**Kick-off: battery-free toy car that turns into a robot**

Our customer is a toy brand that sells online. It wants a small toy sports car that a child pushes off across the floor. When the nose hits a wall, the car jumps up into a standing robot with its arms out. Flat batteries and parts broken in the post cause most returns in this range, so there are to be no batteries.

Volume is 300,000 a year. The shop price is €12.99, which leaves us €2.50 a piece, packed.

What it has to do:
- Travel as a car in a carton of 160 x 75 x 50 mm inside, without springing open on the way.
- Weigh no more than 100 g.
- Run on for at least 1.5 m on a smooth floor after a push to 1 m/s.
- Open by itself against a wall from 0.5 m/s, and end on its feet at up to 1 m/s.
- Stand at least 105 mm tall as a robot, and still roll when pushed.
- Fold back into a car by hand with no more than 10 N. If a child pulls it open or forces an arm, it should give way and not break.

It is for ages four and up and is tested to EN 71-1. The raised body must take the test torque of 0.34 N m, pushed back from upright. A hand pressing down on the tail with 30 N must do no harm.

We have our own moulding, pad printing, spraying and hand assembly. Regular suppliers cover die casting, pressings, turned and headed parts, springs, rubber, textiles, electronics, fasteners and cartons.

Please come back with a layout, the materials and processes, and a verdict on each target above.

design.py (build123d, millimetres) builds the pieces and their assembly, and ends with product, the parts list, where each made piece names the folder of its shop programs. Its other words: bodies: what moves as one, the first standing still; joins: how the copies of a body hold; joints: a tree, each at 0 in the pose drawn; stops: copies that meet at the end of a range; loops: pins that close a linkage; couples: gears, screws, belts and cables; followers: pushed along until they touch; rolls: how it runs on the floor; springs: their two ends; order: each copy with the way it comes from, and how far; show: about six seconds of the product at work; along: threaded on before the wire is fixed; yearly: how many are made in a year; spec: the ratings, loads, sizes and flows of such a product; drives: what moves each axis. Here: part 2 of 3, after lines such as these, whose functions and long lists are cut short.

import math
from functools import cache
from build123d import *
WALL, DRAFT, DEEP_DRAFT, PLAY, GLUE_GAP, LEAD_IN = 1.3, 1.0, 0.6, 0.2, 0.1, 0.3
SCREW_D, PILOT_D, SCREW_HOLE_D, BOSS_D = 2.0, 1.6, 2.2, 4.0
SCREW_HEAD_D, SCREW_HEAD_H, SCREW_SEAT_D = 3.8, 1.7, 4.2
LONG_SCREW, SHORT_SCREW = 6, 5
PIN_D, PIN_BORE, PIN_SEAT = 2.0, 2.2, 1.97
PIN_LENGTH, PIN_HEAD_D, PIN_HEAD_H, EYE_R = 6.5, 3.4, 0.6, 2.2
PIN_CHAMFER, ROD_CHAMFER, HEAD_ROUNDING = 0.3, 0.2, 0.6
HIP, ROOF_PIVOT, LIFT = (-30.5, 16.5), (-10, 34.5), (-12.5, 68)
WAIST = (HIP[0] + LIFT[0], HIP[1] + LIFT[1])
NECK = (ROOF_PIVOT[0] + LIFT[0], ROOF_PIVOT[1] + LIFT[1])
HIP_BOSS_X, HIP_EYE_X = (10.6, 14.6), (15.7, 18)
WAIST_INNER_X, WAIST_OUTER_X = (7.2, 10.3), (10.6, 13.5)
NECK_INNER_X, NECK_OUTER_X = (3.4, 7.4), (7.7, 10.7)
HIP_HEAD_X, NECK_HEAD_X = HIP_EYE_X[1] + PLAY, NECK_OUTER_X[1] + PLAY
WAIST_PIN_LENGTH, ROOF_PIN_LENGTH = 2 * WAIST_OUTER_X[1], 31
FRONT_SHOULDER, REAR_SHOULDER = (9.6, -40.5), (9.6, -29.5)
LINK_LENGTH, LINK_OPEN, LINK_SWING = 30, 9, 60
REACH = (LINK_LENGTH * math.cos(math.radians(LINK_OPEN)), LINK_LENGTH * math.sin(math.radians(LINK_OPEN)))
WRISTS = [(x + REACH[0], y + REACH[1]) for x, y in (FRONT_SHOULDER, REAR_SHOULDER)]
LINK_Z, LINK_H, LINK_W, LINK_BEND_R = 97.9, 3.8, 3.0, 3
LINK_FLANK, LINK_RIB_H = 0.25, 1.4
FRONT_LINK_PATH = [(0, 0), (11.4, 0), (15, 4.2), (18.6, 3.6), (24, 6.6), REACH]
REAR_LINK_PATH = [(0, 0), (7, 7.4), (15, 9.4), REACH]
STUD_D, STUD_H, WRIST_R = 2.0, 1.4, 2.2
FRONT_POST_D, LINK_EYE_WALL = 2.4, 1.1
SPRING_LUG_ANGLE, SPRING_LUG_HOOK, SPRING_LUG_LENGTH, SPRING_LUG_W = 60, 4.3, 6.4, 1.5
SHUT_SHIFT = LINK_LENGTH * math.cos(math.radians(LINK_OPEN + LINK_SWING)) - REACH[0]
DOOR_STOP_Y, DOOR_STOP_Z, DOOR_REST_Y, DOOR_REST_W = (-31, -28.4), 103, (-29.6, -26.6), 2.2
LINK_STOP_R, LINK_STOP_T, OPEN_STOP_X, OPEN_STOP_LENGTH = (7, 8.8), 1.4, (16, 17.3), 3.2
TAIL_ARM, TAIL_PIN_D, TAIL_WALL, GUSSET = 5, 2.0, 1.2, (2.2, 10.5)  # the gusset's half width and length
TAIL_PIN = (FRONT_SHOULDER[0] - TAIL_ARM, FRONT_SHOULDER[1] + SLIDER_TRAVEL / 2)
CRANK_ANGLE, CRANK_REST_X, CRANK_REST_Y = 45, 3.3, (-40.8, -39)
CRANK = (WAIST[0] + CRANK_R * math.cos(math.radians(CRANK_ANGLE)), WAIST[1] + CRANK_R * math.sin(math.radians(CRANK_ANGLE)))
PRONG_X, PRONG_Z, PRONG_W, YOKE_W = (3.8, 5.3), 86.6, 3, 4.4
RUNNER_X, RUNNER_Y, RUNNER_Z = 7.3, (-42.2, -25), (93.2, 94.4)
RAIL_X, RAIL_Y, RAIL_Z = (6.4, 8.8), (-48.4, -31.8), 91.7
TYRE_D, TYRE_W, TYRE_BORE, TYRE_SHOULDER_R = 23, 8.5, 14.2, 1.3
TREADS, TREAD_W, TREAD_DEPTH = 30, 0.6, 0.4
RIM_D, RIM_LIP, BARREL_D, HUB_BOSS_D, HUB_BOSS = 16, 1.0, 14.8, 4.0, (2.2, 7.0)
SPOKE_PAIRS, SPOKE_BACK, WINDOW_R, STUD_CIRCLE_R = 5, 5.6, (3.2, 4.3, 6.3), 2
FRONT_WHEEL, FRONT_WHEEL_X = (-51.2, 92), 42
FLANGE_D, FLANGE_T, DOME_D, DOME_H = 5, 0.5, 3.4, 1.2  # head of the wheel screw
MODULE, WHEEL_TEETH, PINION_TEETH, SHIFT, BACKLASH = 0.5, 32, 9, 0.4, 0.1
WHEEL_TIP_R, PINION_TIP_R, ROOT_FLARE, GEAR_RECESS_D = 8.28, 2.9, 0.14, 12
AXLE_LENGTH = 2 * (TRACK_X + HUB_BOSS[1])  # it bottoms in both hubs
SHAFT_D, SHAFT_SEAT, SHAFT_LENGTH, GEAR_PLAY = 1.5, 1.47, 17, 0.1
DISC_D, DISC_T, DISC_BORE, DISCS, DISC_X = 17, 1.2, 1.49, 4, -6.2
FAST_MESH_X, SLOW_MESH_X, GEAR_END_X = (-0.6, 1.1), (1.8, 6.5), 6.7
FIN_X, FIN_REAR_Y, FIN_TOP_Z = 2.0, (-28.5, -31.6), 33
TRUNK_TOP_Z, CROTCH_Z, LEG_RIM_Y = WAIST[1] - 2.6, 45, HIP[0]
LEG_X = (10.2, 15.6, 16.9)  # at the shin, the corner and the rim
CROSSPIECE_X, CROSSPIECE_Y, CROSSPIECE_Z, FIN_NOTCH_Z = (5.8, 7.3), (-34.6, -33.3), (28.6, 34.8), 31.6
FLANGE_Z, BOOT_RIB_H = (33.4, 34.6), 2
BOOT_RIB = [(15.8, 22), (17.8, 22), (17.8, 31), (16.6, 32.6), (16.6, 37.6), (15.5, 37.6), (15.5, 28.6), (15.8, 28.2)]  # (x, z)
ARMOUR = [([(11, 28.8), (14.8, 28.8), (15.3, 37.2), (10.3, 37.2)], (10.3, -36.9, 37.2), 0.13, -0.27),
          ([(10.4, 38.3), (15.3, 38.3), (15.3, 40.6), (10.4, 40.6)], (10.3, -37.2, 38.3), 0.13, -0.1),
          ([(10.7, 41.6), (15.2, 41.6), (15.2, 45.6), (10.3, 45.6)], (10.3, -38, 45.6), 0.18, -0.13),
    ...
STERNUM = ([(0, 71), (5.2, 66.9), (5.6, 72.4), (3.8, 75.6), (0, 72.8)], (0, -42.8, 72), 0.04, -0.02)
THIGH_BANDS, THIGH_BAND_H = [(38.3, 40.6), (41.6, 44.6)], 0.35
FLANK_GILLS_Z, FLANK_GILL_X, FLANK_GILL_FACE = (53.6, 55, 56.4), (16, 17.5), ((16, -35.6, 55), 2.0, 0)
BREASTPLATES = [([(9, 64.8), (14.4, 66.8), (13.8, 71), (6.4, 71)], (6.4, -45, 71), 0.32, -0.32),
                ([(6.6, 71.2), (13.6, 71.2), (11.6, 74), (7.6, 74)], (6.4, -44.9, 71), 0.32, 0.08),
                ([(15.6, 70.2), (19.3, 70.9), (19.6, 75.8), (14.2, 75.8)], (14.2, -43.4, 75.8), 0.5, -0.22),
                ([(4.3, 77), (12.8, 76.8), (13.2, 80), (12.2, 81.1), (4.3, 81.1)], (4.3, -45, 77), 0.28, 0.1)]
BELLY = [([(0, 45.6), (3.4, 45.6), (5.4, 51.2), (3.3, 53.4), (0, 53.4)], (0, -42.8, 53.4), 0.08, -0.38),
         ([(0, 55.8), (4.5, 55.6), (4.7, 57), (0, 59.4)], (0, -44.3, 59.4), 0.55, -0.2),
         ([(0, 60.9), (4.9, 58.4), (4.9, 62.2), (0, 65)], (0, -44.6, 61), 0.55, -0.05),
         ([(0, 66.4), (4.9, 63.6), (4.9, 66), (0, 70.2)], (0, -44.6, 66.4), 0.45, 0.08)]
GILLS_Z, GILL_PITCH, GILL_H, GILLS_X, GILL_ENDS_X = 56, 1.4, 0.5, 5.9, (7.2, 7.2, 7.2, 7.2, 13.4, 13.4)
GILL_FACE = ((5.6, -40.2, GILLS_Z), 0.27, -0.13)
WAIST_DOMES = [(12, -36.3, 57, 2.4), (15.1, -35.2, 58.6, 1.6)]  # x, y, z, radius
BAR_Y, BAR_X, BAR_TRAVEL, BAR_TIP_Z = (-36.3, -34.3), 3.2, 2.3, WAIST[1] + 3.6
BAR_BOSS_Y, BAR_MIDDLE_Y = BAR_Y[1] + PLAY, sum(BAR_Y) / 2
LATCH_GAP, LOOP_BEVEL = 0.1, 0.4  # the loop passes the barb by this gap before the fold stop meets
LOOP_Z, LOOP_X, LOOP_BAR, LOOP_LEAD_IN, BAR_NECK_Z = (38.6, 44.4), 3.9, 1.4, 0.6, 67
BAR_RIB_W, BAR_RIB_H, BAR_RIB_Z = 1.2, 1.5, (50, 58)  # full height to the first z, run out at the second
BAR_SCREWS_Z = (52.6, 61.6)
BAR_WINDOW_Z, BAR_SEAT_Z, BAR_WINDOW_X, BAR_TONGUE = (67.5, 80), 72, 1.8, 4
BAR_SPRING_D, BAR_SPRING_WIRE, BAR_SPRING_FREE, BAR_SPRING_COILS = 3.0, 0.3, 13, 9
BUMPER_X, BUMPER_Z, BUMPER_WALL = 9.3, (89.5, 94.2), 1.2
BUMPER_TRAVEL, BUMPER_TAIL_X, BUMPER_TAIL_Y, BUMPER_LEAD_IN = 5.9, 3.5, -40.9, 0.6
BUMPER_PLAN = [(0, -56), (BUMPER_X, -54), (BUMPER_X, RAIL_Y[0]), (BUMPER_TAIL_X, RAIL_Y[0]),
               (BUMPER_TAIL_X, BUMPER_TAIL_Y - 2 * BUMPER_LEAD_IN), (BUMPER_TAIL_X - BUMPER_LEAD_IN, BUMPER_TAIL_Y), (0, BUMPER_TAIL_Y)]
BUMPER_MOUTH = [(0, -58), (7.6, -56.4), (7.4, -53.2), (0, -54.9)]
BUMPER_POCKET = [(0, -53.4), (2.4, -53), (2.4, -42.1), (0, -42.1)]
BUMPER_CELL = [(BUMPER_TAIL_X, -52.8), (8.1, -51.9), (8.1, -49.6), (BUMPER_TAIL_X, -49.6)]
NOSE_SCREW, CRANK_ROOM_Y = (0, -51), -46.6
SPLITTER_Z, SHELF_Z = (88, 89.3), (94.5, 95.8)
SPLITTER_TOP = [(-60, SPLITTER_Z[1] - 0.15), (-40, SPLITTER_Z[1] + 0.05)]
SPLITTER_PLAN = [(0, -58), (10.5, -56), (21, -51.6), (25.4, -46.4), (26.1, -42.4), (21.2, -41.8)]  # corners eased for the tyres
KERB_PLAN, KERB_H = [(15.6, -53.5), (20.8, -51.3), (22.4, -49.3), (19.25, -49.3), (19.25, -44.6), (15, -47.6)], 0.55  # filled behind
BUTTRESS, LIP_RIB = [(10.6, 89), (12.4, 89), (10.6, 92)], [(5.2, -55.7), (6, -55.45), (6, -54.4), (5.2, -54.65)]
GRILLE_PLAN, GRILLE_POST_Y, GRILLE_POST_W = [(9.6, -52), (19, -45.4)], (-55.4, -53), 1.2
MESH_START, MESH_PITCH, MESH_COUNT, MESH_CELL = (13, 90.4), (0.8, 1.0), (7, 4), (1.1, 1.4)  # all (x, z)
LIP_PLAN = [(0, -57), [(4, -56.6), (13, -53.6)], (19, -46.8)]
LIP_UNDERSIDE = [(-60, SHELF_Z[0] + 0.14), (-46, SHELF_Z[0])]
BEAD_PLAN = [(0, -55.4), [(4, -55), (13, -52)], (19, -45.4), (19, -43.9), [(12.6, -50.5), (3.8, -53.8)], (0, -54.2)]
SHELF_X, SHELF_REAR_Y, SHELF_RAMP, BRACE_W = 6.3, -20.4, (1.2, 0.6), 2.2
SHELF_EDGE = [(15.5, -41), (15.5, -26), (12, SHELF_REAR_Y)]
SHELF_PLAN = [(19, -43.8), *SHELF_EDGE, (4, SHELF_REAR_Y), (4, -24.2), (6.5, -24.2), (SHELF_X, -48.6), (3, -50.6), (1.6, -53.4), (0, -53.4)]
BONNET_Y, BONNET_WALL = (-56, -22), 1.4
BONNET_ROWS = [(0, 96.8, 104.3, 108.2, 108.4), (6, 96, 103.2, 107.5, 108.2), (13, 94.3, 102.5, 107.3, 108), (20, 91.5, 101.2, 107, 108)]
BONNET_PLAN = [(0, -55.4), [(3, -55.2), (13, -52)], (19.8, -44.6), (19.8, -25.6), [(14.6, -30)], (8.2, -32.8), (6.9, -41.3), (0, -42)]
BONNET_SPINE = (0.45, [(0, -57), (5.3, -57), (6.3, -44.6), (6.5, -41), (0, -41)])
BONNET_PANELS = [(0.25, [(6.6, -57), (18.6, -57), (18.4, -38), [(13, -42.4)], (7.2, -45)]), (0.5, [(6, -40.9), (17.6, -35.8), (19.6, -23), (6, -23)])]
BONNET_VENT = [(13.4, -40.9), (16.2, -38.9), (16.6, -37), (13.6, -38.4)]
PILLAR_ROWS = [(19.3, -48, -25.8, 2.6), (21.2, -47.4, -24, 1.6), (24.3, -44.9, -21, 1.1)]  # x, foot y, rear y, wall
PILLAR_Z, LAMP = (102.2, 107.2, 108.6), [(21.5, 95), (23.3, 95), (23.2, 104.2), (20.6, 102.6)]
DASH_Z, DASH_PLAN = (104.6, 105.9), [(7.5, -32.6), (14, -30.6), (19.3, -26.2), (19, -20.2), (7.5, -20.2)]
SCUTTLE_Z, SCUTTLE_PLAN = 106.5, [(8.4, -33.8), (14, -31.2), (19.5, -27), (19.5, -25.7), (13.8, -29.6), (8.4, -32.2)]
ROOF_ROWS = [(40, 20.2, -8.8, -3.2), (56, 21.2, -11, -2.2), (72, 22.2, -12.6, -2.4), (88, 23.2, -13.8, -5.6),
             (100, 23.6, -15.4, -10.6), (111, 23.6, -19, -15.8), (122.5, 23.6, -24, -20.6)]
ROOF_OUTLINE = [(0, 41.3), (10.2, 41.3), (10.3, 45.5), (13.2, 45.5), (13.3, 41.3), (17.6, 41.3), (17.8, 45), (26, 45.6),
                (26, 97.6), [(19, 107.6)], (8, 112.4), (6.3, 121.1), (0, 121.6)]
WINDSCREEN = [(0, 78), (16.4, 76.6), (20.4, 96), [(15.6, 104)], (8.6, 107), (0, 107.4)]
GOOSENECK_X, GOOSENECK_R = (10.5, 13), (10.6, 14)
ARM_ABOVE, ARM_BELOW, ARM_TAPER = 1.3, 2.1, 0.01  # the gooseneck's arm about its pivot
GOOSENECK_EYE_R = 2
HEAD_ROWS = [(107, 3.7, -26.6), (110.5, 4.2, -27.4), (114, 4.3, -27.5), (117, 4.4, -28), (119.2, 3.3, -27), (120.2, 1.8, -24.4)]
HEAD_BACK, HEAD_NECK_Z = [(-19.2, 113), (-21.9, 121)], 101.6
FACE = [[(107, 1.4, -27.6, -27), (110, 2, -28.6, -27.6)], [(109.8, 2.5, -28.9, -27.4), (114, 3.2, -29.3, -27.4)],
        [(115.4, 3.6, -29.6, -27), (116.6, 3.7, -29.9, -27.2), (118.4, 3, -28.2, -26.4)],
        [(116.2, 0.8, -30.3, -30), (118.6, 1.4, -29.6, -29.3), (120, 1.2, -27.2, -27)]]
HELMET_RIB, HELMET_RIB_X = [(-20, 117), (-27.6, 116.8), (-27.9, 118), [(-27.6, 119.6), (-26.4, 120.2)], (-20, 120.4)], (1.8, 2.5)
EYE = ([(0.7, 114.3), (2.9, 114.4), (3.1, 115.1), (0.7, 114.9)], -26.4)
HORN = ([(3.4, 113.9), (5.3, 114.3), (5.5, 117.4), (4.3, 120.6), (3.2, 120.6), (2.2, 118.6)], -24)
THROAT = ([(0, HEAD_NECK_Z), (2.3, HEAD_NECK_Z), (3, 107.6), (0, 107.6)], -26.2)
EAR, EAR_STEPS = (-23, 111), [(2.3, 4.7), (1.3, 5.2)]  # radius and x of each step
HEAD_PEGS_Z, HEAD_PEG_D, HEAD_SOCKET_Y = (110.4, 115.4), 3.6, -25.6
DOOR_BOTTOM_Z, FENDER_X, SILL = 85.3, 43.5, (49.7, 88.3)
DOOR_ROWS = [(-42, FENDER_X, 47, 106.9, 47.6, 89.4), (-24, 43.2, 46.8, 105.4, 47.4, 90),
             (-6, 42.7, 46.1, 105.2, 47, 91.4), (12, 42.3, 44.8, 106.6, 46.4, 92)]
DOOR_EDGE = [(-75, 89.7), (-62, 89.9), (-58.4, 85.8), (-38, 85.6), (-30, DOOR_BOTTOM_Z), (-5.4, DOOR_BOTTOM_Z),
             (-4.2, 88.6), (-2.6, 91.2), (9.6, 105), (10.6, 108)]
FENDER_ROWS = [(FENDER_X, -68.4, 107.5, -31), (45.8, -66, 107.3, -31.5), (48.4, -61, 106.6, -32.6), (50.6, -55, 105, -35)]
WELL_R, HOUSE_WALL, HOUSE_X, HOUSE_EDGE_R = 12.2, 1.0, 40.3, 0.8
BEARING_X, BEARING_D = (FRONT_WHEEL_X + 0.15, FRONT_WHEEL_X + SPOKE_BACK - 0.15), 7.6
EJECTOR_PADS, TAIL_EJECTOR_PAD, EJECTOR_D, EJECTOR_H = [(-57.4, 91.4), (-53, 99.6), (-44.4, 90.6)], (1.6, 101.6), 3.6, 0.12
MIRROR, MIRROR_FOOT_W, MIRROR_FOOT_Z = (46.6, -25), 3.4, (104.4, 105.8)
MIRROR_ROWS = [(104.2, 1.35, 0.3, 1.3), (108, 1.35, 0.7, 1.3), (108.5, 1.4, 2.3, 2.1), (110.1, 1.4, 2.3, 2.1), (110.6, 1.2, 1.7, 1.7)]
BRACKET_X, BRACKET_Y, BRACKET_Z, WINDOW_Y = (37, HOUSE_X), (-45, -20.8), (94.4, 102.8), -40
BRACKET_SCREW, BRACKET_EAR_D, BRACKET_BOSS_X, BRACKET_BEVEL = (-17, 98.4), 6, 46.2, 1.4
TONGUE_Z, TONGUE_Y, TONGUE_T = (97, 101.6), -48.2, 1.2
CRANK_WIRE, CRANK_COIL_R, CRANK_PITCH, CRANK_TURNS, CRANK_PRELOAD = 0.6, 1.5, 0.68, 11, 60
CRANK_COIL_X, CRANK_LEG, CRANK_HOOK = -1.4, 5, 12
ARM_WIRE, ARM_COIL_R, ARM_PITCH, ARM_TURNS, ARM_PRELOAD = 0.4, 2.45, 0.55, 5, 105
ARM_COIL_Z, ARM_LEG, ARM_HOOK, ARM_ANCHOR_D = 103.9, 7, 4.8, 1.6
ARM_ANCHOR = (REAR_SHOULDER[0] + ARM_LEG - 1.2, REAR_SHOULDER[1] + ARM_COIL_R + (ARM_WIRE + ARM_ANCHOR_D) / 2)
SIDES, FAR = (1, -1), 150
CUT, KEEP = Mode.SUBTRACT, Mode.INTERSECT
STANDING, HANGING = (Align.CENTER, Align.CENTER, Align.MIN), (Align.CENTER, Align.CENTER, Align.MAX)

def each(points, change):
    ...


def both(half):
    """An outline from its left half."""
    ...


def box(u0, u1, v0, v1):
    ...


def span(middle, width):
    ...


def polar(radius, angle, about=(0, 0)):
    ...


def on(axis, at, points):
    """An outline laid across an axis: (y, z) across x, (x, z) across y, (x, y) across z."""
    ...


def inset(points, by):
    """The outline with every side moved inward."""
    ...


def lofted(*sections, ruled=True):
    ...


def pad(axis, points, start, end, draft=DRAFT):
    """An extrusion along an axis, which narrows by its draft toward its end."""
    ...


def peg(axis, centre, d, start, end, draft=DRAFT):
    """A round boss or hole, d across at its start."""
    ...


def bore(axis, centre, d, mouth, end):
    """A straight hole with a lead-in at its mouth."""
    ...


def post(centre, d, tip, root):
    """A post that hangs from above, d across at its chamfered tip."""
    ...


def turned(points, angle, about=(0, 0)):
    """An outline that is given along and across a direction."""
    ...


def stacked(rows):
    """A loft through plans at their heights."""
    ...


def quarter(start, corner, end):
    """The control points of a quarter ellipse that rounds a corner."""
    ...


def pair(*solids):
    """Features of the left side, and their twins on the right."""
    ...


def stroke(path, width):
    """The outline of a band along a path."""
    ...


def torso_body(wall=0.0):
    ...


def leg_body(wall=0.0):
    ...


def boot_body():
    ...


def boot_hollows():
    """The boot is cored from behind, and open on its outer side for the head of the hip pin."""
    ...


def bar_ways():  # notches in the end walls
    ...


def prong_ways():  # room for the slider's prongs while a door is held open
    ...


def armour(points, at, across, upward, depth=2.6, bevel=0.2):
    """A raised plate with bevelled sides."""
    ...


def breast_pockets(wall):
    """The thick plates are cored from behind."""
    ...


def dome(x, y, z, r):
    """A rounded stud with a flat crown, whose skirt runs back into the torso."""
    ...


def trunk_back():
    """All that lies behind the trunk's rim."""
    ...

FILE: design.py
def make_trunk():
    (y, z), (low, high), root = WAIST, CROSSPIECE_Z, TRUNK_TOP_Z - WALL / 2
    with BuildPart() as trunk:
        add([torso_body(), *pair(leg_body())])
        # armour
        add(pair(*(armour(*plate) for plate in ARMOUR), *(armour(*plate, 3.9, 0.14) for plate in BREASTPLATES)))
        add(pair(*(armour(*plate, 3.6) & pad("x", box(-FAR, FAR, 0, FAR), 0, FAR, 0) for plate in BELLY)))
        for k, end in enumerate(GILL_ENDS_X):
            add(pair(armour(box(GILLS_X, end, GILLS_Z + k * GILL_PITCH, GILLS_Z + k * GILL_PITCH + GILL_H), *GILL_FACE, 1.5)))
        add(pair(armour(*STERNUM, 1.8) & pad("x", box(-FAR, FAR, 0, FAR), 0, FAR, 0)))
        add(pair(*(armour(box(*FLANK_GILL_X, height, height + GILL_H), *FLANK_GILL_FACE, 1.6, 0.1) for height in FLANK_GILLS_Z)))
        for band in THIGH_BANDS:
            add(pair(leg_body(-THIGH_BAND_H) & pad("y", box(LEG_X[0] + 1, FAR, *band), LEG_RIM_Y, y)))
        add(pair(*(dome(*sizes) for sizes in WAIST_DOMES)))
        add([torso_body(WALL), *pair(leg_body(WALL))], mode=CUT)
        add(breast_pockets(WALL), mode=CUT)
        add(trunk_back(), mode=CUT)
        # boots with the hip eyes
        add(pair(boot_body(), peg("x", HIP, 2 * EYE_R, *HIP_EYE_X, 0)))
        add(pair(*boot_hollows(), peg("x", HIP, PIN_BORE, HIP_EYE_X[0] - 1, HIP_EYE_X[1] + 1, 0)), mode=CUT)
        # crosspiece, which meets the foot's fin
        end, notch, arm = CROSSPIECE_X[0] + 1, FIN_X + 2 * PLAY, box(*CROSSPIECE_X, low, high)
        add(pad("y", both([(0, high), (end, high), (end, low), (notch, low), (notch, FIN_NOTCH_Z), (0, FIN_NOTCH_Z)]), *CROSSPIECE_Y[::-1], 3))
        add(pair(lofted(on("y", LEG_RIM_Y, arm), on("y", CROSSPIECE_Y[0] + 0.3, [(x - 0.2, v) for x, v in inset(arm, 0.1)]))))
        # the flange behind it and the ribs from boot to leg take the shock of that stop
        add(pad("y", box(-CROSSPIECE_X[0] - PLAY, CROSSPIECE_X[0] + PLAY, *FLANGE_Z), CROSSPIECE_Y[1], LEG_RIM_Y - PLAY))
        add(pair(pad("y", BOOT_RIB, LEG_RIM_Y, LEG_RIM_Y + BOOT_RIB_H)))
        # waist eyes
        strut = [(y + 0.8, z - 1.9), (y + 1.2, z + 1.7), (y + 7, root), (y + 2.4, root)]
        add(pair(peg("x", WAIST, 2 * EYE_R, *WAIST_OUTER_X, 0), pad("x", strut, *WAIST_OUTER_X, 0)))
        add(pair(bore("x", WAIST, PIN_SEAT, WAIST_OUTER_X[1], WAIST_OUTER_X[0])), mode=CUT)
        # rest of the crank, with a window for the fixed leg of its spring
        add(prong_ways(), mode=CUT)
        add(pad("z", box(-CRANK_REST_X, CRANK_REST_X, *CRANK_REST_Y), CRANK[1] - CRANK_WIRE / 2, root, 0))
        leg_top = z + CRANK_COIL_R + CRANK_WIRE / 2
        add(pad("y", box(*span(CRANK_COIL_X, CRANK_WIRE + 2 * PLAY), leg_top - WALL, leg_top), *CRANK_REST_Y, 0), mode=CUT)
        # way for the push bar, the seat of its spring and its bosses
        add(bar_ways(), mode=CUT)
        add(pad("y", box(-1.4, 1.4, BAR_SEAT_Z - 1.2, BAR_SEAT_Z), BAR_Y[1] + 0.8, y + 1.8, -0.5))
        for height in BAR_SCREWS_Z:
            boss = peg("y", (0, height), BOSS_D, BAR_BOSS_Y, y, -DRAFT) + pad("y", box(-BAR_X, BAR_X, *span(height, 1)), BAR_Y[0], y, -0.5)
            add(boss & torso_body(WALL / 2))
            add(peg("y", (0, height), PILOT_D, BAR_BOSS_Y, BAR_BOSS_Y - SHORT_SCREW - 0.3, 0.5), mode=CUT)
    return trunk.part


def make_push_bar():
    (low, high), (bottom, top) = LOOP_Z, BAR_WINDOW_Z
    outline = [(0, low - LOOP_BAR), (LOOP_X, low - LOOP_BAR), (LOOP_X, BAR_NECK_Z), (BAR_X, BAR_NECK_Z + 1),
               (BAR_X, BAR_TIP_Z - 1), (BAR_X - 1, BAR_TIP_Z), (0, BAR_TIP_Z)]
    window = [(0, bottom), (BAR_WINDOW_X, bottom), (BAR_WINDOW_X, top), (0.55, top),
              (0.55, top - BAR_TONGUE + 0.6), (0.3, top - BAR_TONGUE), (0, top - BAR_TONGUE)]
    with BuildPart() as bar:
        add(pad("y", both(outline), *BAR_Y[::-1]))
        add(pad("y", box(LOOP_BAR - LOOP_X, LOOP_X - LOOP_BAR, low, high), *BAR_Y[::-1], -DRAFT), mode=CUT)
        lead_in = [(BAR_Y[0], low - LOOP_LEAD_IN), (BAR_Y[0], low + 0.1), (BAR_Y[0] + 2 * LOOP_LEAD_IN, low + 0.1)]
        catch = [(BAR_Y[1], low - LOOP_BEVEL), (BAR_Y[1], low + 0.1), (BAR_Y[1] - LOOP_BEVEL - 0.1, low + 0.1)]
        add([pad("x", bevel, LOOP_BAR - LOOP_X, LOOP_X - LOOP_BAR, 0) for bevel in (lead_in, catch)], mode=CUT)
        # ribs behind the loop's rails
        end, rib_x = low - LOOP_BAR, (LOOP_X - BAR_RIB_W, LOOP_X)
        add(pair(lofted(on("y", BAR_Y[1], box(*rib_x, end, BAR_RIB_Z[1])),
                        on("y", BAR_Y[1] + BAR_RIB_H, inset(box(*rib_x, end + 1, BAR_RIB_Z[0]), 0.05)))))
        # guide slots, and the spring's window with its tongue
        with BuildSketch(Plane.XZ.offset(-BAR_Y[1])):
            with Locations(*((0, z + BAR_TRAVEL / 2) for z in BAR_SCREWS_Z)):
                SlotOverall(BAR_TRAVEL + BOSS_D + PLAY / 2, BOSS_D + 1.5 * PLAY, rotation=90)
        extrude(amount=BAR_Y[1] - BAR_Y[0], mode=CUT)
        add(pad("y", both(window), *BAR_Y[::-1], -DRAFT), mode=CUT)
    return bar.part


def make_bar_spring():
    with BuildPart() as spring:
        with BuildSketch():
            Circle(BAR_SPRING_D / 2)
            Circle(BAR_SPRING_D / 2 - BAR_SPRING_WIRE, mode=CUT)
        extrude(amount=BAR_WINDOW_Z[1] - BAR_SEAT_Z)
    return spring.part


# ---- Chest
def hanging_eye(centre, xs, top):
    """A lug with a round end that hangs from above, drafted all round."""
    (y, z), r, taper = centre, EYE_R - 0.1, 0.01
    front, bottom, rear = (y - r, z), (y, z - r), (y + r, z)
    side = [(y + r + (top - z) * taper, top), (y - r - (top - z) * taper, top), front, quarter(front, (y - r, z - r), bottom),
            bottom, quarter(bottom, (y + r, z - r), rear), rear]
    return lofted(*(each(side, lambda v, w: (x + way * (w - z) * taper, v, w)) for x, way in zip(xs, (-1, 1))))


def slider_way(end=SHELF_REAR_Y + 0.1):
    section = box(*span(0, 2 * RUNNER_X + PLAY), RUNNER_Z[0] - PLAY * 0.75, SHELF_Z[0] + PLAY / 10)
    return pad("y", section, RAIL_Y[0] - 0.1, end, -0.5)


def mesh_cell(x, z):  # the cells of the intake's mesh are blind
    (x0, y0), (x1, y1) = GRILLE_PLAN
    w, h = MESH_CELL

    def diamond(size, depth):
        corners = [(x + u * size * w / 2, z + v * size * h / 2) for u, v in ((1, 0), (0, 1), (-1, 0), (0, -1))]
        return [(u, y0 + (u - x0) * (y1 - y0) / (x1 - x0) + depth, v) for u, v in corners]
    return lofted(diamond(1, -0.1), diamond(0.8, 0.35))


def make_chest_frame():
    (sole, sill), (low, high) = SPLITTER_Z, SHELF_Z
    (x0, y0), (x1, y1) = GRILLE_PLAN
    with BuildPart() as frame:
        # splitter, which thins toward its nose
        add(pad("z", both([*SPLITTER_PLAN, (x1, y1 + WALL), (x0, y0 + WALL), (x0, RAIL_Y[0]), (0, RAIL_Y[0])]), sole, sill, 0))
        add(pad("x", [(-60, sole + 0.25), *SPLITTER_TOP, (-40, sole)], -FAR, FAR, 0), mode=KEEP)
        # intakes with their mesh, and the posts beside the bumper
        foot, crown = sill - 0.3, low + 0.3
        add(pair(stacked((z, [(x0, y0), (x1, y1), (x1, y1 + wall), (x0, y0 + wall)]) for z, wall in ((foot, 1.45), (crown, 1.55)))))
        add(pair(pad("x", [(y0 + 1, foot), (GRILLE_POST_Y[0], foot), (GRILLE_POST_Y[1], crown), (y0 + 1, crown)], x0, x0 + GRILLE_POST_W, 0)))
        add(pair(pad("y", BUTTRESS, y0 + 2, GRILLE_POST_Y[0] + 1.4, 2)))
        add(pair(lofted(on("z", foot, KERB_PLAN), each(inset(KERB_PLAN, 0.2), lambda u, v: (u, v, sill + KERB_H + (v - y1) * 0.015)))))
        add(pair(*(mesh_cell(MESH_START[0] + k * MESH_PITCH[0], MESH_START[1] + row * MESH_PITCH[1])
                   for row in range(MESH_COUNT[1]) for k in range(row % 2, MESH_COUNT[0], 2))), mode=CUT)
        # lip with its bead under the bonnet, running back into the shelves that carry the arm links
        add(pad("z", both(LIP_PLAN + SHELF_PLAN), low, high, 0) - pad("x", [*LIP_UNDERSIDE, *((y, sole) for y, _ in LIP_UNDERSIDE[::-1])], -FAR, FAR, 0))
        add(pad("z", both(BEAD_PLAN), high - 0.2, high + 4, 0) - bonnet_skin(9, -BONNET_WALL - PLAY))
        add(pair(pad("z", LIP_RIB, high - 0.2, high + 0.55, 8) - bonnet_skin(9, -BONNET_WALL - PLAY)))
        # ramps that lift a drooping link onto the shelf, and the stops of the shut rear links
        run, fall = SHELF_RAMP
        ramp = [(-2 * run, high + fall), (run / 6, high - fall * 7 / 6), (run / 6, high + fall)]
        add(pair(lofted(*(on("y", y, each(ramp, lambda u, z: (x + u, z))) for x, y in SHELF_EDGE))), mode=CUT)
        flank = math.degrees(math.atan2(*REAR_LINK_PATH[1][::-1])) + LINK_SWING
        stop = turned(box(*LINK_STOP_R, LINK_W / 2, LINK_W / 2 + LINK_STOP_T), flank, REAR_SHOULDER)
        add(pair(pad("z", stop, high - 0.2, LINK_Z + LINK_RIB_H / 2, 0)))
        # waist eyes, braced to the splitter against the crash, and the rails of the arm slider
        add(pair(hanging_eye(WAIST, WAIST_INNER_X, crown)))
        add(pair(stacked((z, box(*span(sum(WAIST_INNER_X) / 2, width), RAIL_Y[0], WAIST[0]))
                         for z, width in ((sole, BRACE_W - 0.2), (crown, BRACE_W)))))
        add(pair(bore("x", WAIST, PIN_BORE, WAIST_INNER_X[1] + 0.05, WAIST_INNER_X[0] - 1)), mode=CUT)
        add(pair(pad("y", box(*RAIL_X, RAIL_Z, low + 0.4), *RAIL_Y, 0)))
        add(slider_way(), mode=CUT)
        # three screw holes and the seats of the front posts
        add(peg("z", NOSE_SCREW, SCREW_SEAT_D, sole + 0.4, sole))
        add(peg("z", NOSE_SCREW, SCREW_HOLE_D, sole, sill, 0), mode=CUT)
        add(pair(peg("z", REAR_SHOULDER, SCREW_HOLE_D, high + 1, low - 1, 0), bore("z", FRONT_SHOULDER, FRONT_POST_D + PLAY / 2, high, low)), mode=CUT)
    return frame.part


def make_arm_slider():
    (front, rear), (near, far) = RUNNER_Y, span(TAIL_PIN[1], YOKE_W)
    inner, outer, face = PRONG_X[0], SHELF_X - PLAY, CRANK[0] + CRANK_WIRE / 2
    with BuildPart() as slider:
        # yoke and runners
        add(pad("z", both([(0, near), (inner, near), (inner, front), (outer, front), (outer, far), (0, far)]), RUNNER_Z[1], SHELF_Z[1]))
        runner = [(inner, front), (RUNNER_X - 0.5, front), (RUNNER_X, front + 0.5), (RUNNER_X, rear - 0.5), (RUNNER_X - 0.5, rear),
                  (RUNNER_X - 2.4, rear), (inner, far)]
        add(pair(pad("z", runner, *RUNNER_Z[::-1], 0)))
        # prongs
        add(pair(pad("z", box(*PRONG_X, face, face + PRONG_W), PRONG_Z, RUNNER_Z[0] + 0.1, -0.5)))
        # pins for the links' tails
        add(pair(peg("z", TAIL_PIN, TAIL_PIN_D, SHELF_Z[1], LINK_Z + LINK_H / 2 - 2 * PLAY, 0.5)))
        chamfer(slider.edges().group_by(Axis.Z)[-1], PIN_CHAMFER)
    return slider.part


def crank_room():
    return pad("z", box(-4, 4, CRANK_ROOM_Y, BUMPER_TAIL_Y + 1), BUMPER_Z[0] - 0.1, BUMPER_Z[0] + 1.1, 10)


def make_bumper():
    low, high = BUMPER_Z
    with BuildPart() as bumper:
        add(pad("z", both(BUMPER_PLAN), low, high))
        add(pad("z", both(BUMPER_MOUTH), low + BUMPER_WALL, high + 0.1, -8), mode=CUT)
        add([pad("z", both(BUMPER_POCKET), low, high - BUMPER_WALL), crank_room()], mode=CUT)
        add(pair(pad("z", BUMPER_CELL, low, high - BUMPER_WALL)), mode=CUT)
        # slot for the bonnet's nose post
        with BuildSketch(Plane.XY.offset(high)):
            with Locations((0, NOSE_SCREW[1] + BUMPER_TRAVEL / 2 - PLAY / 4)):
                SlotOverall(BUMPER_TRAVEL + BOSS_D + PLAY, BOSS_D + 2 * PLAY, rotation=90)
        extrude(amount=-BUMPER_WALL - 0.3, mode=CUT)
    return bumper.part


def turned_back(start, controls, end):
    return [end, controls[::-1], start]


def bonnet_skin(top, bottom):
    """The layer between two heights above the bonnet's surface."""
    ys = [BONNET_Y[0] + (BONNET_Y[1] - BONNET_Y[0]) * k / 3 for k in range(4)]

    def curve(zs, lift):
        points = [(y, z + lift) for y, z in zip(ys, zs)]
        return [points[0], points[1:3], points[3]]
    return lofted(*(on("x", x, curve(zs, top) + turned_back(*curve(zs, bottom))) for x, *zs in both(BONNET_ROWS[::-1])))


def bonnet_patch(plan, top, bottom):
    return bonnet_skin(top, bottom) & pad("z", plan, SPLITTER_Z[0], FAR, 0)


def pillar_line(x, foot, rear, d):
    """From the splitter up the lamp and over the shoulder, d under the outside. The pillar's sides lean together."""
    lean, sill, (lamp, brow, top) = (PILLAR_ROWS[1][0] - x) * 0.005, SPLITTER_Z[1], PILLAR_Z
    points = [(foot + d, sill), [(foot + 0.3 + d, lamp - d / 2), (foot + 9 + d / 2, brow - d)], (rear, top - min(d, 2))]
    return each(points, lambda y, z: (x + lean * (z - sill), y, z))


def pillar_body(outer, inner=None):
    """The layer between two depths under the left lamp pillar, or its whole wall."""
    return lofted(*(pillar_line(*row, outer) + turned_back(*pillar_line(*row, inner or wall)) for *row, wall in PILLAR_ROWS))

def make_bonnet():
    dash, link_top = DASH_Z[0] + 0.3, LINK_Z + LINK_H / 2 + PLAY
    with BuildPart() as bonnet:
        add(bonnet_skin(0, -BONNET_WALL))
        # raised spine, front panels and cowl, with a vent in the channel between them
        add(bonnet_patch(both(BONNET_SPINE[1]), BONNET_SPINE[0], -BONNET_WALL / 2))
        for height, plan in BONNET_PANELS:
            add(pair(bonnet_patch(plan, height, -BONNET_WALL / 2)))
        add(pair(bonnet_patch(BONNET_VENT, 1, -0.3)), mode=CUT)
        add(pad("z", both(BONNET_PLAN), SPLITTER_Z[0], FAR, 0), mode=KEEP)
        # lamp pillars with their lenses sunk in
        add(pair(pillar_body(0)))
        add(pair(pillar_body(-1, 0.2) & pad("y", LAMP, *BONNET_Y, 0)), mode=CUT)
        # dashboard with the neck eyes
        add(pair(pad("z", DASH_PLAN, *DASH_Z, 2), pad("z", SCUTTLE_PLAN, DASH_Z[0] + 0.2, SCUTTLE_Z, 0)))
        add(pair(hanging_eye(NECK, NECK_OUTER_X, dash)))
        add(pair(bore("x", NECK, PIN_BORE, NECK_OUTER_X[1] + 0.05, NECK_OUTER_X[0] - 1)), mode=CUT)
        # shoulder posts and spring anchors
        add(pair(post(REAR_SHOULDER, BOSS_D - 0.05, SHELF_Z[1], dash), peg("z", ARM_ANCHOR, ARM_ANCHOR_D, dash, ARM_COIL_Z - 1.5)))
        add(pair(peg("z", REAR_SHOULDER, PILOT_D, SHELF_Z[1], DASH_Z[0] - 0.6, 0.5)), mode=CUT)
        add(pair(post(FRONT_SHOULDER, FRONT_POST_D - 0.05, SHELF_Z[0] + 0.1, link_top),
                 peg("z", FRONT_SHOULDER, FRONT_POST_D + 1, link_top, link_top + 3.1, -DRAFT)))
        # the nose post, which is screwed to the splitter through the bumper's slot, and the ribs that stop the open links
        underside = bonnet_skin(-BONNET_WALL / 2, -20)
        add(post(NOSE_SCREW, BOSS_D, SPLITTER_Z[1] - 0.04, dash) & underside)
        add(peg("z", NOSE_SCREW, PILOT_D, SPLITTER_Z[0], LINK_Z + 0.4, 0.5), mode=CUT)
        flank = FRONT_SHOULDER[1] - LINK_W / 2 - 0.03
        add(pair(pad("z", box(*OPEN_STOP_X, flank - OPEN_STOP_LENGTH, flank), SHELF_Z[1] + 2 * PLAY, dash, -0.5) & underside))
        # each shut wheel house lies against a stop, and under a rest that takes the load of its wheel
        wall, crown, pillar = HOUSE_X + SHUT_SHIFT, FRONT_WHEEL[1] + WELL_R + HOUSE_WALL + PLAY, DASH_Z[1] + 0.6
        add(pair(pad("z", box(wall - WALL, wall, *DOOR_STOP_Y), pillar, DOOR_STOP_Z, 0.5),
                 pad("z", box(wall - 1, wall + DOOR_REST_W, *DOOR_REST_Y), pillar + 0.3, crown, 3)))
    return bonnet.part


# ---- Roof and head
def roof_curve(half, edge, crown, d):
    """Across the roof from left to right, d under its outside."""
    left = [(half - d * 0.9, edge - d * 0.5), (half - 3 - d * 0.6, crown + (edge - crown) * 0.3 - d), (half * 0.5, crown - d * 1.05)]
    right = [(-x, y) for x, y in left[::-1]]
    return [left[0], left[1:] + right[:2], right[2]]


def roof_skin(outer, inner):
    """The layer between two depths under the roof's outside."""
    return lofted(*(on("z", z, roof_curve(*row, outer) + turned_back(*roof_curve(*row, inner))) for z, *row in ROOF_ROWS), ruled=False)


def gooseneck_outline():
    """From the pivot forward, then up and back round the shell's edge to the roof."""
    (y, z), (inner, outer) = ROOF_PIVOT, GOOSENECK_R
    throat, over, crown, elbow = (y - inner, z + ARM_ABOVE + inner * ARM_TAPER), (y, z + inner), (y, z + outer), (y - outer, z)
    return [(y, z - ARM_BELOW), (y, z + ARM_ABOVE), throat, quarter(throat, (y - inner, z + inner), over), over, (y + 4.6, z + inner + 0.1),
            (y + 4.8, z + outer + 3), crown, quarter(crown, (y - outer, z + outer), elbow), elbow, (y - outer, z - ARM_BELOW + outer * ARM_TAPER)]


def gooseneck_sides(outer=GOOSENECK_X[1]):
    y, z = ROOF_PIVOT
    return pad("y", box(GOOSENECK_X[0], outer, z - 10, z + 25), y + 7, y - 15, 0.5)


def seat_peg(centre, d, rear, draft):
    """Straight where it is cemented in the head."""
    seat = HEAD_SOCKET_Y + 2.8
    return peg("y", centre, d, HEAD_SOCKET_Y, seat, 0) + peg("y", centre, d, seat, rear, -draft)


def make_roof():
    y, z = NECK
    with BuildPart() as roof:
        add(roof_skin(0, WALL) & pad("y", both(ROOF_OUTLINE), FAR, -FAR, 0))
        # the windscreen is sunk in outside, and stands out inside
        add(roof_skin(WALL / 2, WALL + 0.35) & pad("y", inset(both(WINDSCREEN), -1), FAR, -FAR, 0))
        add(roof_skin(-1, 0.3) & pad("y", both(WINDSCREEN), FAR, -FAR, 0), mode=CUT)
        add(pair(pad("x", gooseneck_outline(), 0, FAR, 0) & gooseneck_sides()))
        # their eyes are pressed on the roof pin, which shares the spring's torque between them
        add(pair(peg("x", ROOF_PIVOT, 2 * GOOSENECK_EYE_R, 0, FAR, 0) & gooseneck_sides()))
        add(pair(bore("x", ROOF_PIVOT, PIN_SEAT, GOOSENECK_X[1], GOOSENECK_X[0])), mode=CUT)
        # neck eyes and the head's hollow pegs
        web = pad("x", [(y, z - EYE_R), (y + 14, z - EYE_R - 1), (y + 14, z + EYE_R + 1), (y, z + EYE_R)], 3, 9, 0) & roof_skin(WALL / 2, 16)
        sides = pad("y", box(NECK_INNER_X[0] - 0.1, NECK_INNER_X[1] + 0.1, *span(z, 10)), y + 15, y - 3, 0.5)
        add(pair((web + peg("x", NECK, 2 * EYE_R, 3, 9, 0)) & sides))
        add(pair(bore("x", NECK, PIN_SEAT, NECK_INNER_X[1], NECK_HEAD_X - PIN_LENGTH)), mode=CUT)
        for height in HEAD_PEGS_Z:
            add(seat_peg((0, height), HEAD_PEG_D, y + 8, 1) & roof_skin(WALL / 2, 16))
            add(peg("y", (0, height), HEAD_PEG_D - 2, HEAD_SOCKET_Y, HEAD_SOCKET_Y + 5.6, 0.5), mode=CUT)
    return roof.part


def head_back():
    (low, _), (high, _) = HEAD_BACK
    return pad("x", [(low, 0), *HEAD_BACK, (high, FAR), (0, FAR), (0, 0)], -FAR, FAR, 0)


def make_head():
    back, (y, z) = HEAD_BACK[0][0] + 0.2, EAR
    with BuildPart() as head:
        # helmet, face and ribs
        add(lofted(*(on("z", height, both([(half, back + 2), (half - 0.25, face + 3.4), [(half - 0.3, face + 0.6), (half / 2, face)], (0, face)]))
                     for height, half, face in HEAD_ROWS), ruled=False))
        for rows in FACE:
            add(stacked((height, both([(0, keel), (half, corner), (half + 0.2, y - 0.5)])) for height, half, keel, corner in rows))
        add(pair(pad("x", HELMET_RIB, *HELMET_RIB_X, 0)))
        add(pair(pad("y", EYE[0], EYE[1] - 2.6, EYE[1], 2)), mode=CUT)
        add(pad("y", both(THROAT[0]), back, THROAT[1], 3))
        add(pair(pad("y", HORN[0], back, HORN[1], 3)))
        # the ears run out to the back
        for r, x in EAR_STEPS:
            ear = [(back, z - r - 0.15), (back, z + r + 0.15), (y, z + r), [(y - r * 4 / 3, z + r), (y - r * 4 / 3, z - r)], (y, z - r)]
            add(pair(lofted(on("x", x / 2, ear), each(ear, lambda v, w: (x + (v - back) * 0.03, v, w)))))
        add(head_back(), mode=CUT)
        # core of the neck, and the sockets for the roof's pegs
        add(pad("y", box(-1.2, 1.2, HEAD_NECK_Z + 1.2, HEAD_ROWS[0][0]), back + 1, THROAT[1] + 1.4, 2), mode=CUT)
        add([seat_peg((0, height), HEAD_PEG_D + GLUE_GAP, back + 1, 2) for height in HEAD_PEGS_Z], mode=CUT)
    return head.part


# ---- Arms
def door_line(edge, shoulder, top, waist, sill, d):
    """Down the door, d under its outside."""
    return [(edge, top - d), (shoulder - 0.9 - d * 0.4, top - 0.45 - d), [(shoulder - d, top - 0.6 - d)], (shoulder - d, top - 1.8 - d * 0.5),
            [(waist - d, top - 6)], (waist - d, sill - d * 0.4), (SILL[0] - d, SILL[1] - d * 0.4), (SILL[0] - 0.4 - d, DOOR_BOTTOM_Z - 2)]


def door_panel():
    return lofted(*(on("y", y, door_line(*row, 0) + door_line(*row, WALL)[::-1]) for y, *row in DOOR_ROWS), ruled=False)


def door_inside(d):
    """All that lies inboard of a depth under the door's outside."""
    x = HOUSE_X - 10
    return lofted(*(on("y", y, [*door_line(edge - 0.2, *row, d), (x, DOOR_BOTTOM_Z - 2), (x, row[1] - d)]) for y, edge, *row in DOOR_ROWS), ruled=False)


def fender_body(wall=0.0):
    sections, hub, bottom = [], FRONT_WHEEL[1], DOOR_BOTTOM_Z - 4
    for (x, front, top, rear), inward in zip(FENDER_ROWS, (0.2, 0, 0.5, 1)):
        front, top, rear = front + wall, top - wall, rear - wall
        nose, crest = (front, hub), ((front + rear) / 2 + 2, top)
        side = [(front, bottom), nose, quarter(nose, (front, top), crest), crest, [(rear - 5, top), (rear - 1, top - 3)], (rear - 0.5, hub), (rear, bottom)]
        sections.append(on("x", x - wall * inward, side))
    return lofted(*sections, ruled=False)


def wheel_well(radius, start, end):
    """An arch round the front wheel, open below, that widens outward."""
    y, z = FRONT_WHEEL

    def arch(r):
        front, top, rear = (y - r, z), (y, z + r), (y + r, z)
        return [(y - r, z - 12), front, quarter(front, (y - r, z + r), top), top, quarter(top, (y + r, z + r), rear), rear, (y + r, z - 12)]
    return lofted(on("x", start, arch(radius)), on("x", end, arch(radius + (end - start) * math.tan(math.radians(DRAFT)))))


def tongue_pocket(grow=0.0):
    outline = box(TONGUE_Y - PLAY, BRACKET_Y[0], TONGUE_Z[0] - PLAY / 2, TONGUE_Z[1] + PLAY / 2)
    return pad("x", inset(outline, -grow), HOUSE_X - TONGUE_T - PLAY / 2 - grow, HOUSE_X + WALL, -DRAFT)


@cache
def left_door():
    (low, high), (x, y) = TONGUE_Z, MIRROR
    floor, outside = HOUSE_X + HOUSE_WALL, FENDER_ROWS[-1][0] + 1.4
    house = wheel_well(WELL_R + HOUSE_WALL, HOUSE_X, FENDER_X)
    house = house.fillet(HOUSE_EDGE_R, house.edges().group_by(Axis.X)[0].sort_by(Axis.Z)[1:])
    with BuildPart() as door:
        # panel, fender and wheel house
        add(door_panel())
        add(fender_body(WALL / 2), mode=CUT)
        add(fender_body() - fender_body(WALL) - door_inside(WALL * 0.8))
        add((wheel_well(WELL_R + HOUSE_WALL, HOUSE_X, outside) & fender_body(WALL / 3)) + house)
        # ejector pads
        add([peg("x", centre, EJECTOR_D, HOUSE_X + 0.1, HOUSE_X - EJECTOR_H) for centre in EJECTOR_PADS])
        add((peg("x", TAIL_EJECTOR_PAD, EJECTOR_D, outside, HOUSE_X) & door_inside(WALL / 2)) - door_inside(WALL + EJECTOR_H))
        # ribs that shut the links' studs in
        for z in (LINK_Z - LINK_H / 2 - STUD_H - PLAY, LINK_Z + LINK_H / 2 + 2 * PLAY):
            rib = pad("x", box(WRISTS[0][1] - 3.4, WRISTS[1][1] + 2, z, z + 1), HOUSE_X + PLAY / 4, outside, -0.5)
            add([rib & fender_body(WALL / 3), rib & door_inside(WALL / 2)])
        add(wheel_well(WELL_R, floor, outside + 1), mode=CUT)
        add(pad("x", [*DOOR_EDGE, (FAR, DOOR_EDGE[-1][1]), (FAR, 0), (DOOR_EDGE[0][0], 0)], 0, FAR, 0), mode=CUT)
        # mirror; its foot is level to the door's edge
        add(pad("x", box(*span(y, MIRROR_FOOT_W), *MIRROR_FOOT_Z), x, DOOR_ROWS[1][1] + 0.1))
        add(stacked((z, [(x - a, y - w), (x, y - w - 0.2), (x + b, y - w * 0.45), (x + b, y + w), (x, y + w + 0.2), (x - a, y + w)])
                    for z, a, b, w in MIRROR_ROWS))
        # cup for the head of the wheel screw, and the bearing in which the hub's boss turns
        add(peg("x", FRONT_WHEEL, BEARING_D, floor - 0.1, BEARING_X[1], 5))
        add(peg("x", FRONT_WHEEL, FLANGE_D + 1.6, HOUSE_X + 0.1, HOUSE_X - 0.3, 10))
        add(peg("x", FRONT_WHEEL, FLANGE_D + 1.5 * PLAY, BEARING_X[0], HOUSE_X - 1, -DRAFT), mode=CUT)
        add(peg("x", FRONT_WHEEL, HUB_BOSS_D + PLAY, BEARING_X[0], outside, -DRAFT), mode=CUT)
        # pocket for the bracket's tongue, cored through the wheel house
        add(pad("x", box(TONGUE_Y - WALL, BRACKET_Y[0] - PLAY, low - 1.2, high + 1.2), HOUSE_X + 0.1, HOUSE_X - TONGUE_T - WALL))
        add(tongue_pocket(), mode=CUT)
        # screw boss
        add(peg("x", BRACKET_SCREW, BOSS_D, HOUSE_X, BRACKET_BOSS_X, -DRAFT))
        add(peg("x", BRACKET_SCREW, PILOT_D, HOUSE_X, BRACKET_BOSS_X - 0.6, 0.5), mode=CUT)
    return door.part


def make_left_door():
    return left_door()


def make_right_door():
    return mirror(left_door(), Plane.YZ)


@cache
def left_bracket():
    (inner, outer), (front, rear), (bottom, top), (y, z) = BRACKET_X, BRACKET_Y, BRACKET_Z, BRACKET_SCREW
    low, high = span(LINK_Z, LINK_H + 2 * PLAY)
    side = [(front, bottom + 0.6), (front + 4, bottom), (rear, bottom), (rear + 0.6, z), (rear, top - 1.5), (rear - 2, top), (front, top)]
    with BuildPart() as bracket:
        # block with its top flange, a pocket, and the window for the links
        add(pad("x", side, outer, inner))
        add(pad("x", box(WINDOW_Y - 0.6, rear - 2, top - 1.2, top), outer, FENDER_X))
        add(pad("x", box(front + 1.2, WINDOW_Y - 1.1, low + 0.4, top - WALL), inner, outer - 1.2, 2), mode=CUT)
        add(pad("x", box(WINDOW_Y, rear - 1, low, high), outer, inner, -0.5), mode=CUT)
        # bevel that clears the folding roof
        add(pad("y", [(inner, top - BRACKET_BEVEL), (inner + BRACKET_BEVEL, top), (inner, top)], rear + 1, WRISTS[1][1] - 3, 0), mode=CUT)
        # slots for the links' studs, open toward the door
        for wrist in WRISTS:
            add([peg("z", wrist, STUD_D + PLAY, bottom - 1, high + STUD_H, 0),
                 pad("x", box(*span(wrist[1], STUD_D + PLAY), bottom - 1, high + STUD_H), wrist[0], outer + 0.01, 0)], mode=CUT)
        # tongue and screw ear
        add(pad("x", box(TONGUE_Y, front + 0.5, *TONGUE_Z), outer, outer - TONGUE_T))
        add([peg("x", BRACKET_SCREW, BRACKET_EAR_D, outer, outer - 2), pad("x", box(rear - 0.4, y, *span(z, BRACKET_EAR_D - 0.2)), outer, outer - 2)])
        add([peg("x", BRACKET_SCREW, SCREW_SEAT_D, outer - WALL, inner, -2), peg("x", BRACKET_SCREW, SCREW_HOLE_D, inner, outer, 0)], mode=CUT)
    return bracket.part


def make_left_bracket():
    return left_bracket()


def make_right_bracket():
    return mirror(left_bracket(), Plane.YZ)


def link(path, post_d, tail=False):
    """A link about its shoulder, with a rib down each flank. It is the same above and below, and is turned over for the right arm."""
    hole = post_d + PLAY
    with BuildPart() as part:
        for width, height in ((LINK_W - 2 * LINK_FLANK, LINK_H), (LINK_W, LINK_RIB_H)):
            with BuildSketch() as band:
                Polygon(*stroke(path, width)[::-1], align=None)
                fillet([v for v in band.vertices() if min(math.dist((v.X, v.Y), end) for end in (path[0], path[-1])) > LINK_W], LINK_BEND_R)
            extrude(amount=height / 2, both=True)
        with BuildSketch():
            Circle(hole / 2 + LINK_EYE_WALL)
            with Locations(REACH):
                Circle(WRIST_R)
            if tail:
                way, far = 180 - LINK_SWING / 2, math.dist(TAIL_PIN, FRONT_SHOULDER)
                root, tip = GUSSET[0], LINK_W / 2 - 2 * LINK_FLANK
                Polygon((0, root), (0, -root), (GUSSET[1], -tip), (GUSSET[1], tip), align=None)
                Polygon(*turned(box(0, SPRING_LUG_LENGTH, ARM_WIRE / 2, ARM_WIRE / 2 + SPRING_LUG_W), SPRING_LUG_ANGLE), align=None)
                with Locations(polar(far / 2 + 0.5, way)):
                    SlotCenterToCenter(far - 1, TAIL_PIN_D + PLAY + 2 * TAIL_WALL, rotation=way)
                with Locations(polar((far + TAIL_ARM) / 2, way)):
                    SlotCenterToCenter(far - TAIL_ARM + PLAY / 2, TAIL_PIN_D + PLAY, rotation=way, mode=CUT)
        extrude(amount=LINK_H / 2, both=True)
        add([bore("z", (0, 0), hole, way * LINK_H / 2, 0) for way in SIDES], mode=CUT)
        with Locations(REACH):
            Cylinder(STUD_D / 2, LINK_H + 2 * STUD_H)
        chamfer([e for end in (0, -1) for e in part.edges().group_by(Axis.Z)[end]], PIN_CHAMFER)
    return part.part


def make_front_link():
    return link(FRONT_LINK_PATH, FRONT_POST_D, tail=True)


def make_rear_link():
    return link(REAR_LINK_PATH, BOSS_D)


# ---- Wheels, about their axis z, from the inner face outward
def make_tyre():
    r, middle, seat = TYRE_D / 2, TYRE_W / 2, TYRE_W - RIM_LIP - PLAY
    edge, half = r - 0.15, TREAD_W / 2
    with BuildPart() as tyre:
        with BuildSketch(Plane.XZ) as section:
            Polygon((TYRE_BORE / 2, PLAY), (edge, PLAY), (r, middle), (edge, TYRE_W), (RIM_D / 2, TYRE_W), (RIM_D / 2, seat), (TYRE_BORE / 2, seat), align=None)
            fillet([v for v in section.vertices() if math.isclose(v.X, edge)], TYRE_SHOULDER_R)
        revolve(axis=Axis.Z)
        # two staggered rows of grooves, each bent at its inner end
        for end, way, turn in ((0, -1, 0), (TYRE_W, 1, 180 / TREADS)):
            knee, tip = middle + way * 1.6, middle + way * 0.3
            groove = pad("x", [(-half, end), (half, end), (half, knee), (0.5, tip), (0, tip), (-half, knee)], r - TREAD_DEPTH, r + 1, 0)
            with PolarLocations(0, TREADS, turn):
                add(groove, mode=CUT)
    return tyre.part


def spoke_windows(grow):
    """A wide window between two forks, and a narrow one within each."""
    root, crotch, out = WINDOW_R[0] - grow, WINDOW_R[1] - 2 * grow, WINDOW_R[2] + grow
    wide, narrow, belly, fork = 12 + 7 * grow, 8 + 7 * grow, 19 + 10 * grow, 180 / SPOKE_PAIRS
    return ([polar(out, -wide), [polar(out + 0.2, 0)], polar(out, wide), [polar(4.4, belly)], polar(root, 9), polar(root, -9), [polar(4.4, -belly)]],
            [polar(out, fork - narrow), [polar(out + 0.1, fork)], polar(out, fork + narrow), polar(crotch, fork + 3), polar(crotch, fork - 3)])


def spoked_hub(mouth, hole):
    r, barrel, boss, seat = RIM_D / 2, BARREL_D / 2, HUB_BOSS_D / 2, hole / 2
    face, lip, floor = TYRE_W - PLAY, TYRE_W - PLAY - RIM_LIP, HUB_BOSS[1]
    with BuildPart() as hub:
        with BuildSketch(Plane.XZ):
            Polygon((0, face - 0.2), (0.9, face - 0.2), (1.1, face - 0.7), (2.9, face - 0.8), (r - 1.2, face - 0.35), (r - 0.8, face),  # cap and dish
                    (r - 0.1, face), (r, lip), (barrel, lip), (barrel - 0.05, 0.4), (barrel - 0.3, 0), (barrel - 1, 0), (barrel - 1.1, SPOKE_BACK),  # rim
                    (boss + 0.1, SPOKE_BACK), (boss, mouth), (seat + 0.2, mouth), (seat, mouth + 0.3), (seat, floor), (0, floor), align=None)  # boss
        revolve(axis=Axis.Z)
        windows = [stacked([(SPOKE_BACK - 0.1, a), (face + 0.1, b)]) for a, b in zip(spoke_windows(-0.1), spoke_windows(0.25))]
        stud_hole = peg("z", polar(STUD_CIRCLE_R, 180 / SPOKE_PAIRS), 0.7, face - 1.1, face, -10)
        with PolarLocations(0, SPOKE_PAIRS):
            add([*windows, stud_hole], mode=CUT)
    return hub.part


def make_hub():
    return spoked_hub(HUB_BOSS[0], PIN_SEAT)


def make_front_hub():
    """Its longer boss is the wheel's journal; the screw seats on the boss's end and leaves it free in the door."""
    return spoked_hub(0, PILOT_D)


def make_hinge_pin():
    """The shank points to -z from under the head."""
    with BuildPart() as pin:
        Cylinder(PIN_D / 2, PIN_LENGTH, align=HANGING)
        Cylinder(PIN_HEAD_D / 2, PIN_HEAD_H, align=STANDING)
        chamfer(pin.edges().sort_by(Axis.Z)[0], PIN_CHAMFER)
        fillet(pin.edges().sort_by(Axis.Z)[-1], PIN_HEAD_H * HEAD_ROUNDING)
    return pin.part


# ---- Flywheel drive: gears and shafts lie along their own z, which is the product's x
def gear_sketch(teeth):
    """Involute teeth of 20 degrees with rounded roots; the pinions are shifted out and the wheels in."""
    shift, tip = (SHIFT, PINION_TIP_R) if teeth == PINION_TEETH else (-SHIFT, WHEEL_TIP_R)
    pitch, pressure = MODULE * teeth / 2, math.radians(20)
    base, root = pitch * math.cos(pressure), pitch - MODULE * (1.25 - shift)
    thick = MODULE * (math.pi / 2 + 2 * shift * math.tan(pressure)) - BACKLASH / 2

    def half_angle(r):
        roll = math.acos(base / r)
        return math.degrees(thick / 2 / pitch + math.tan(pressure) - pressure - math.tan(roll) + roll)
    flank = [(r, half_angle(r)) for r in (base, base + (tip - base) * 0.4, tip)]
    waist = flank[0][1]
    foot = waist + math.degrees(ROOT_FLARE / root)
    with BuildSketch() as outline:
        with BuildLine():
            for k in range(teeth):
                at = 360 * k / teeth
                Bezier(polar(root, at - foot), polar(root, at - waist), polar(base, at - waist))
                ThreePointArc(*(polar(r, at - a) for r, a in flank))
                Line(polar(tip, at - flank[2][1]), polar(tip, at + flank[2][1]))
                ThreePointArc(*(polar(r, at + a) for r, a in flank[::-1]))
                Bezier(polar(base, at + waist), polar(root, at + waist), polar(root, at + foot))
                Line(polar(root, at + foot), polar(root, at + 360 / teeth - foot))
        make_face()
    return outline.sketch


def teeth(count, start, end):
    extrude(gear_sketch(count).moved(Pos(0, 0, start)), end - start, dir=(0, 0, 1))


def make_axle_gear():
    start, end = SLOW_MESH_X
    with BuildPart() as gear:
        teeth(WHEEL_TEETH, start, end)
        add(peg("z", (0, 0), GEAR_RECESS_D, end, end - 2.9, 5), mode=CUT)
        add(peg("z", (0, 0), 4.4, end - 3, GEAR_END_X))
        add(peg("z", (0, 0), PIN_SEAT, start, GEAR_END_X, 0), mode=CUT)
    return gear.part


def make_idler():
    start, end = FAST_MESH_X
    with BuildPart() as gear:
        teeth(WHEEL_TEETH, start, end)
        add(peg("z", (0, 0), GEAR_RECESS_D, start, start + 0.4, 10) - peg("z", (0, 0), 3.8, start, start + 0.4, -10), mode=CUT)
        teeth(PINION_TEETH, end, GEAR_END_X)
        add(peg("z", (0, 0), SHAFT_SEAT, start, GEAR_END_X, 0), mode=CUT)
    return gear.part


def make_pinion():
    start = DISC_X + DISCS * DISC_T
    with BuildPart() as gear:
        teeth(PINION_TEETH, start, SLOW_MESH_X[0] - 0.2)
        add(peg("z", (0, 0), 3.1, SLOW_MESH_X[0] - 0.2, GEAR_END_X, 0.5))
        add(peg("z", (0, 0), SHAFT_SEAT, start, GEAR_END_X, 0), mode=CUT)
    return gear.part


def make_flywheel_disc():
    with BuildPart() as disc:
        with BuildSketch():
            Circle(DISC_D / 2)
            Circle(DISC_BORE / 2, mode=CUT)
        extrude(amount=DISC_T)
    return disc.part


def rod(d, length):
    with BuildPart() as part:
        Cylinder(d / 2, length)
        chamfer(part.edges().filter_by(GeomType.CIRCLE), ROD_CHAMFER)
    return part.part


def make_gear_shaft():
    return rod(SHAFT_D, SHAFT_LENGTH)


def make_rear_axle():
    return rod(PIN_D, AXLE_LENGTH)


def make_waist_pin():
    return rod(PIN_D, WAIST_PIN_LENGTH)


def make_roof_pin():
    return rod(PIN_D, ROOF_PIN_LENGTH)
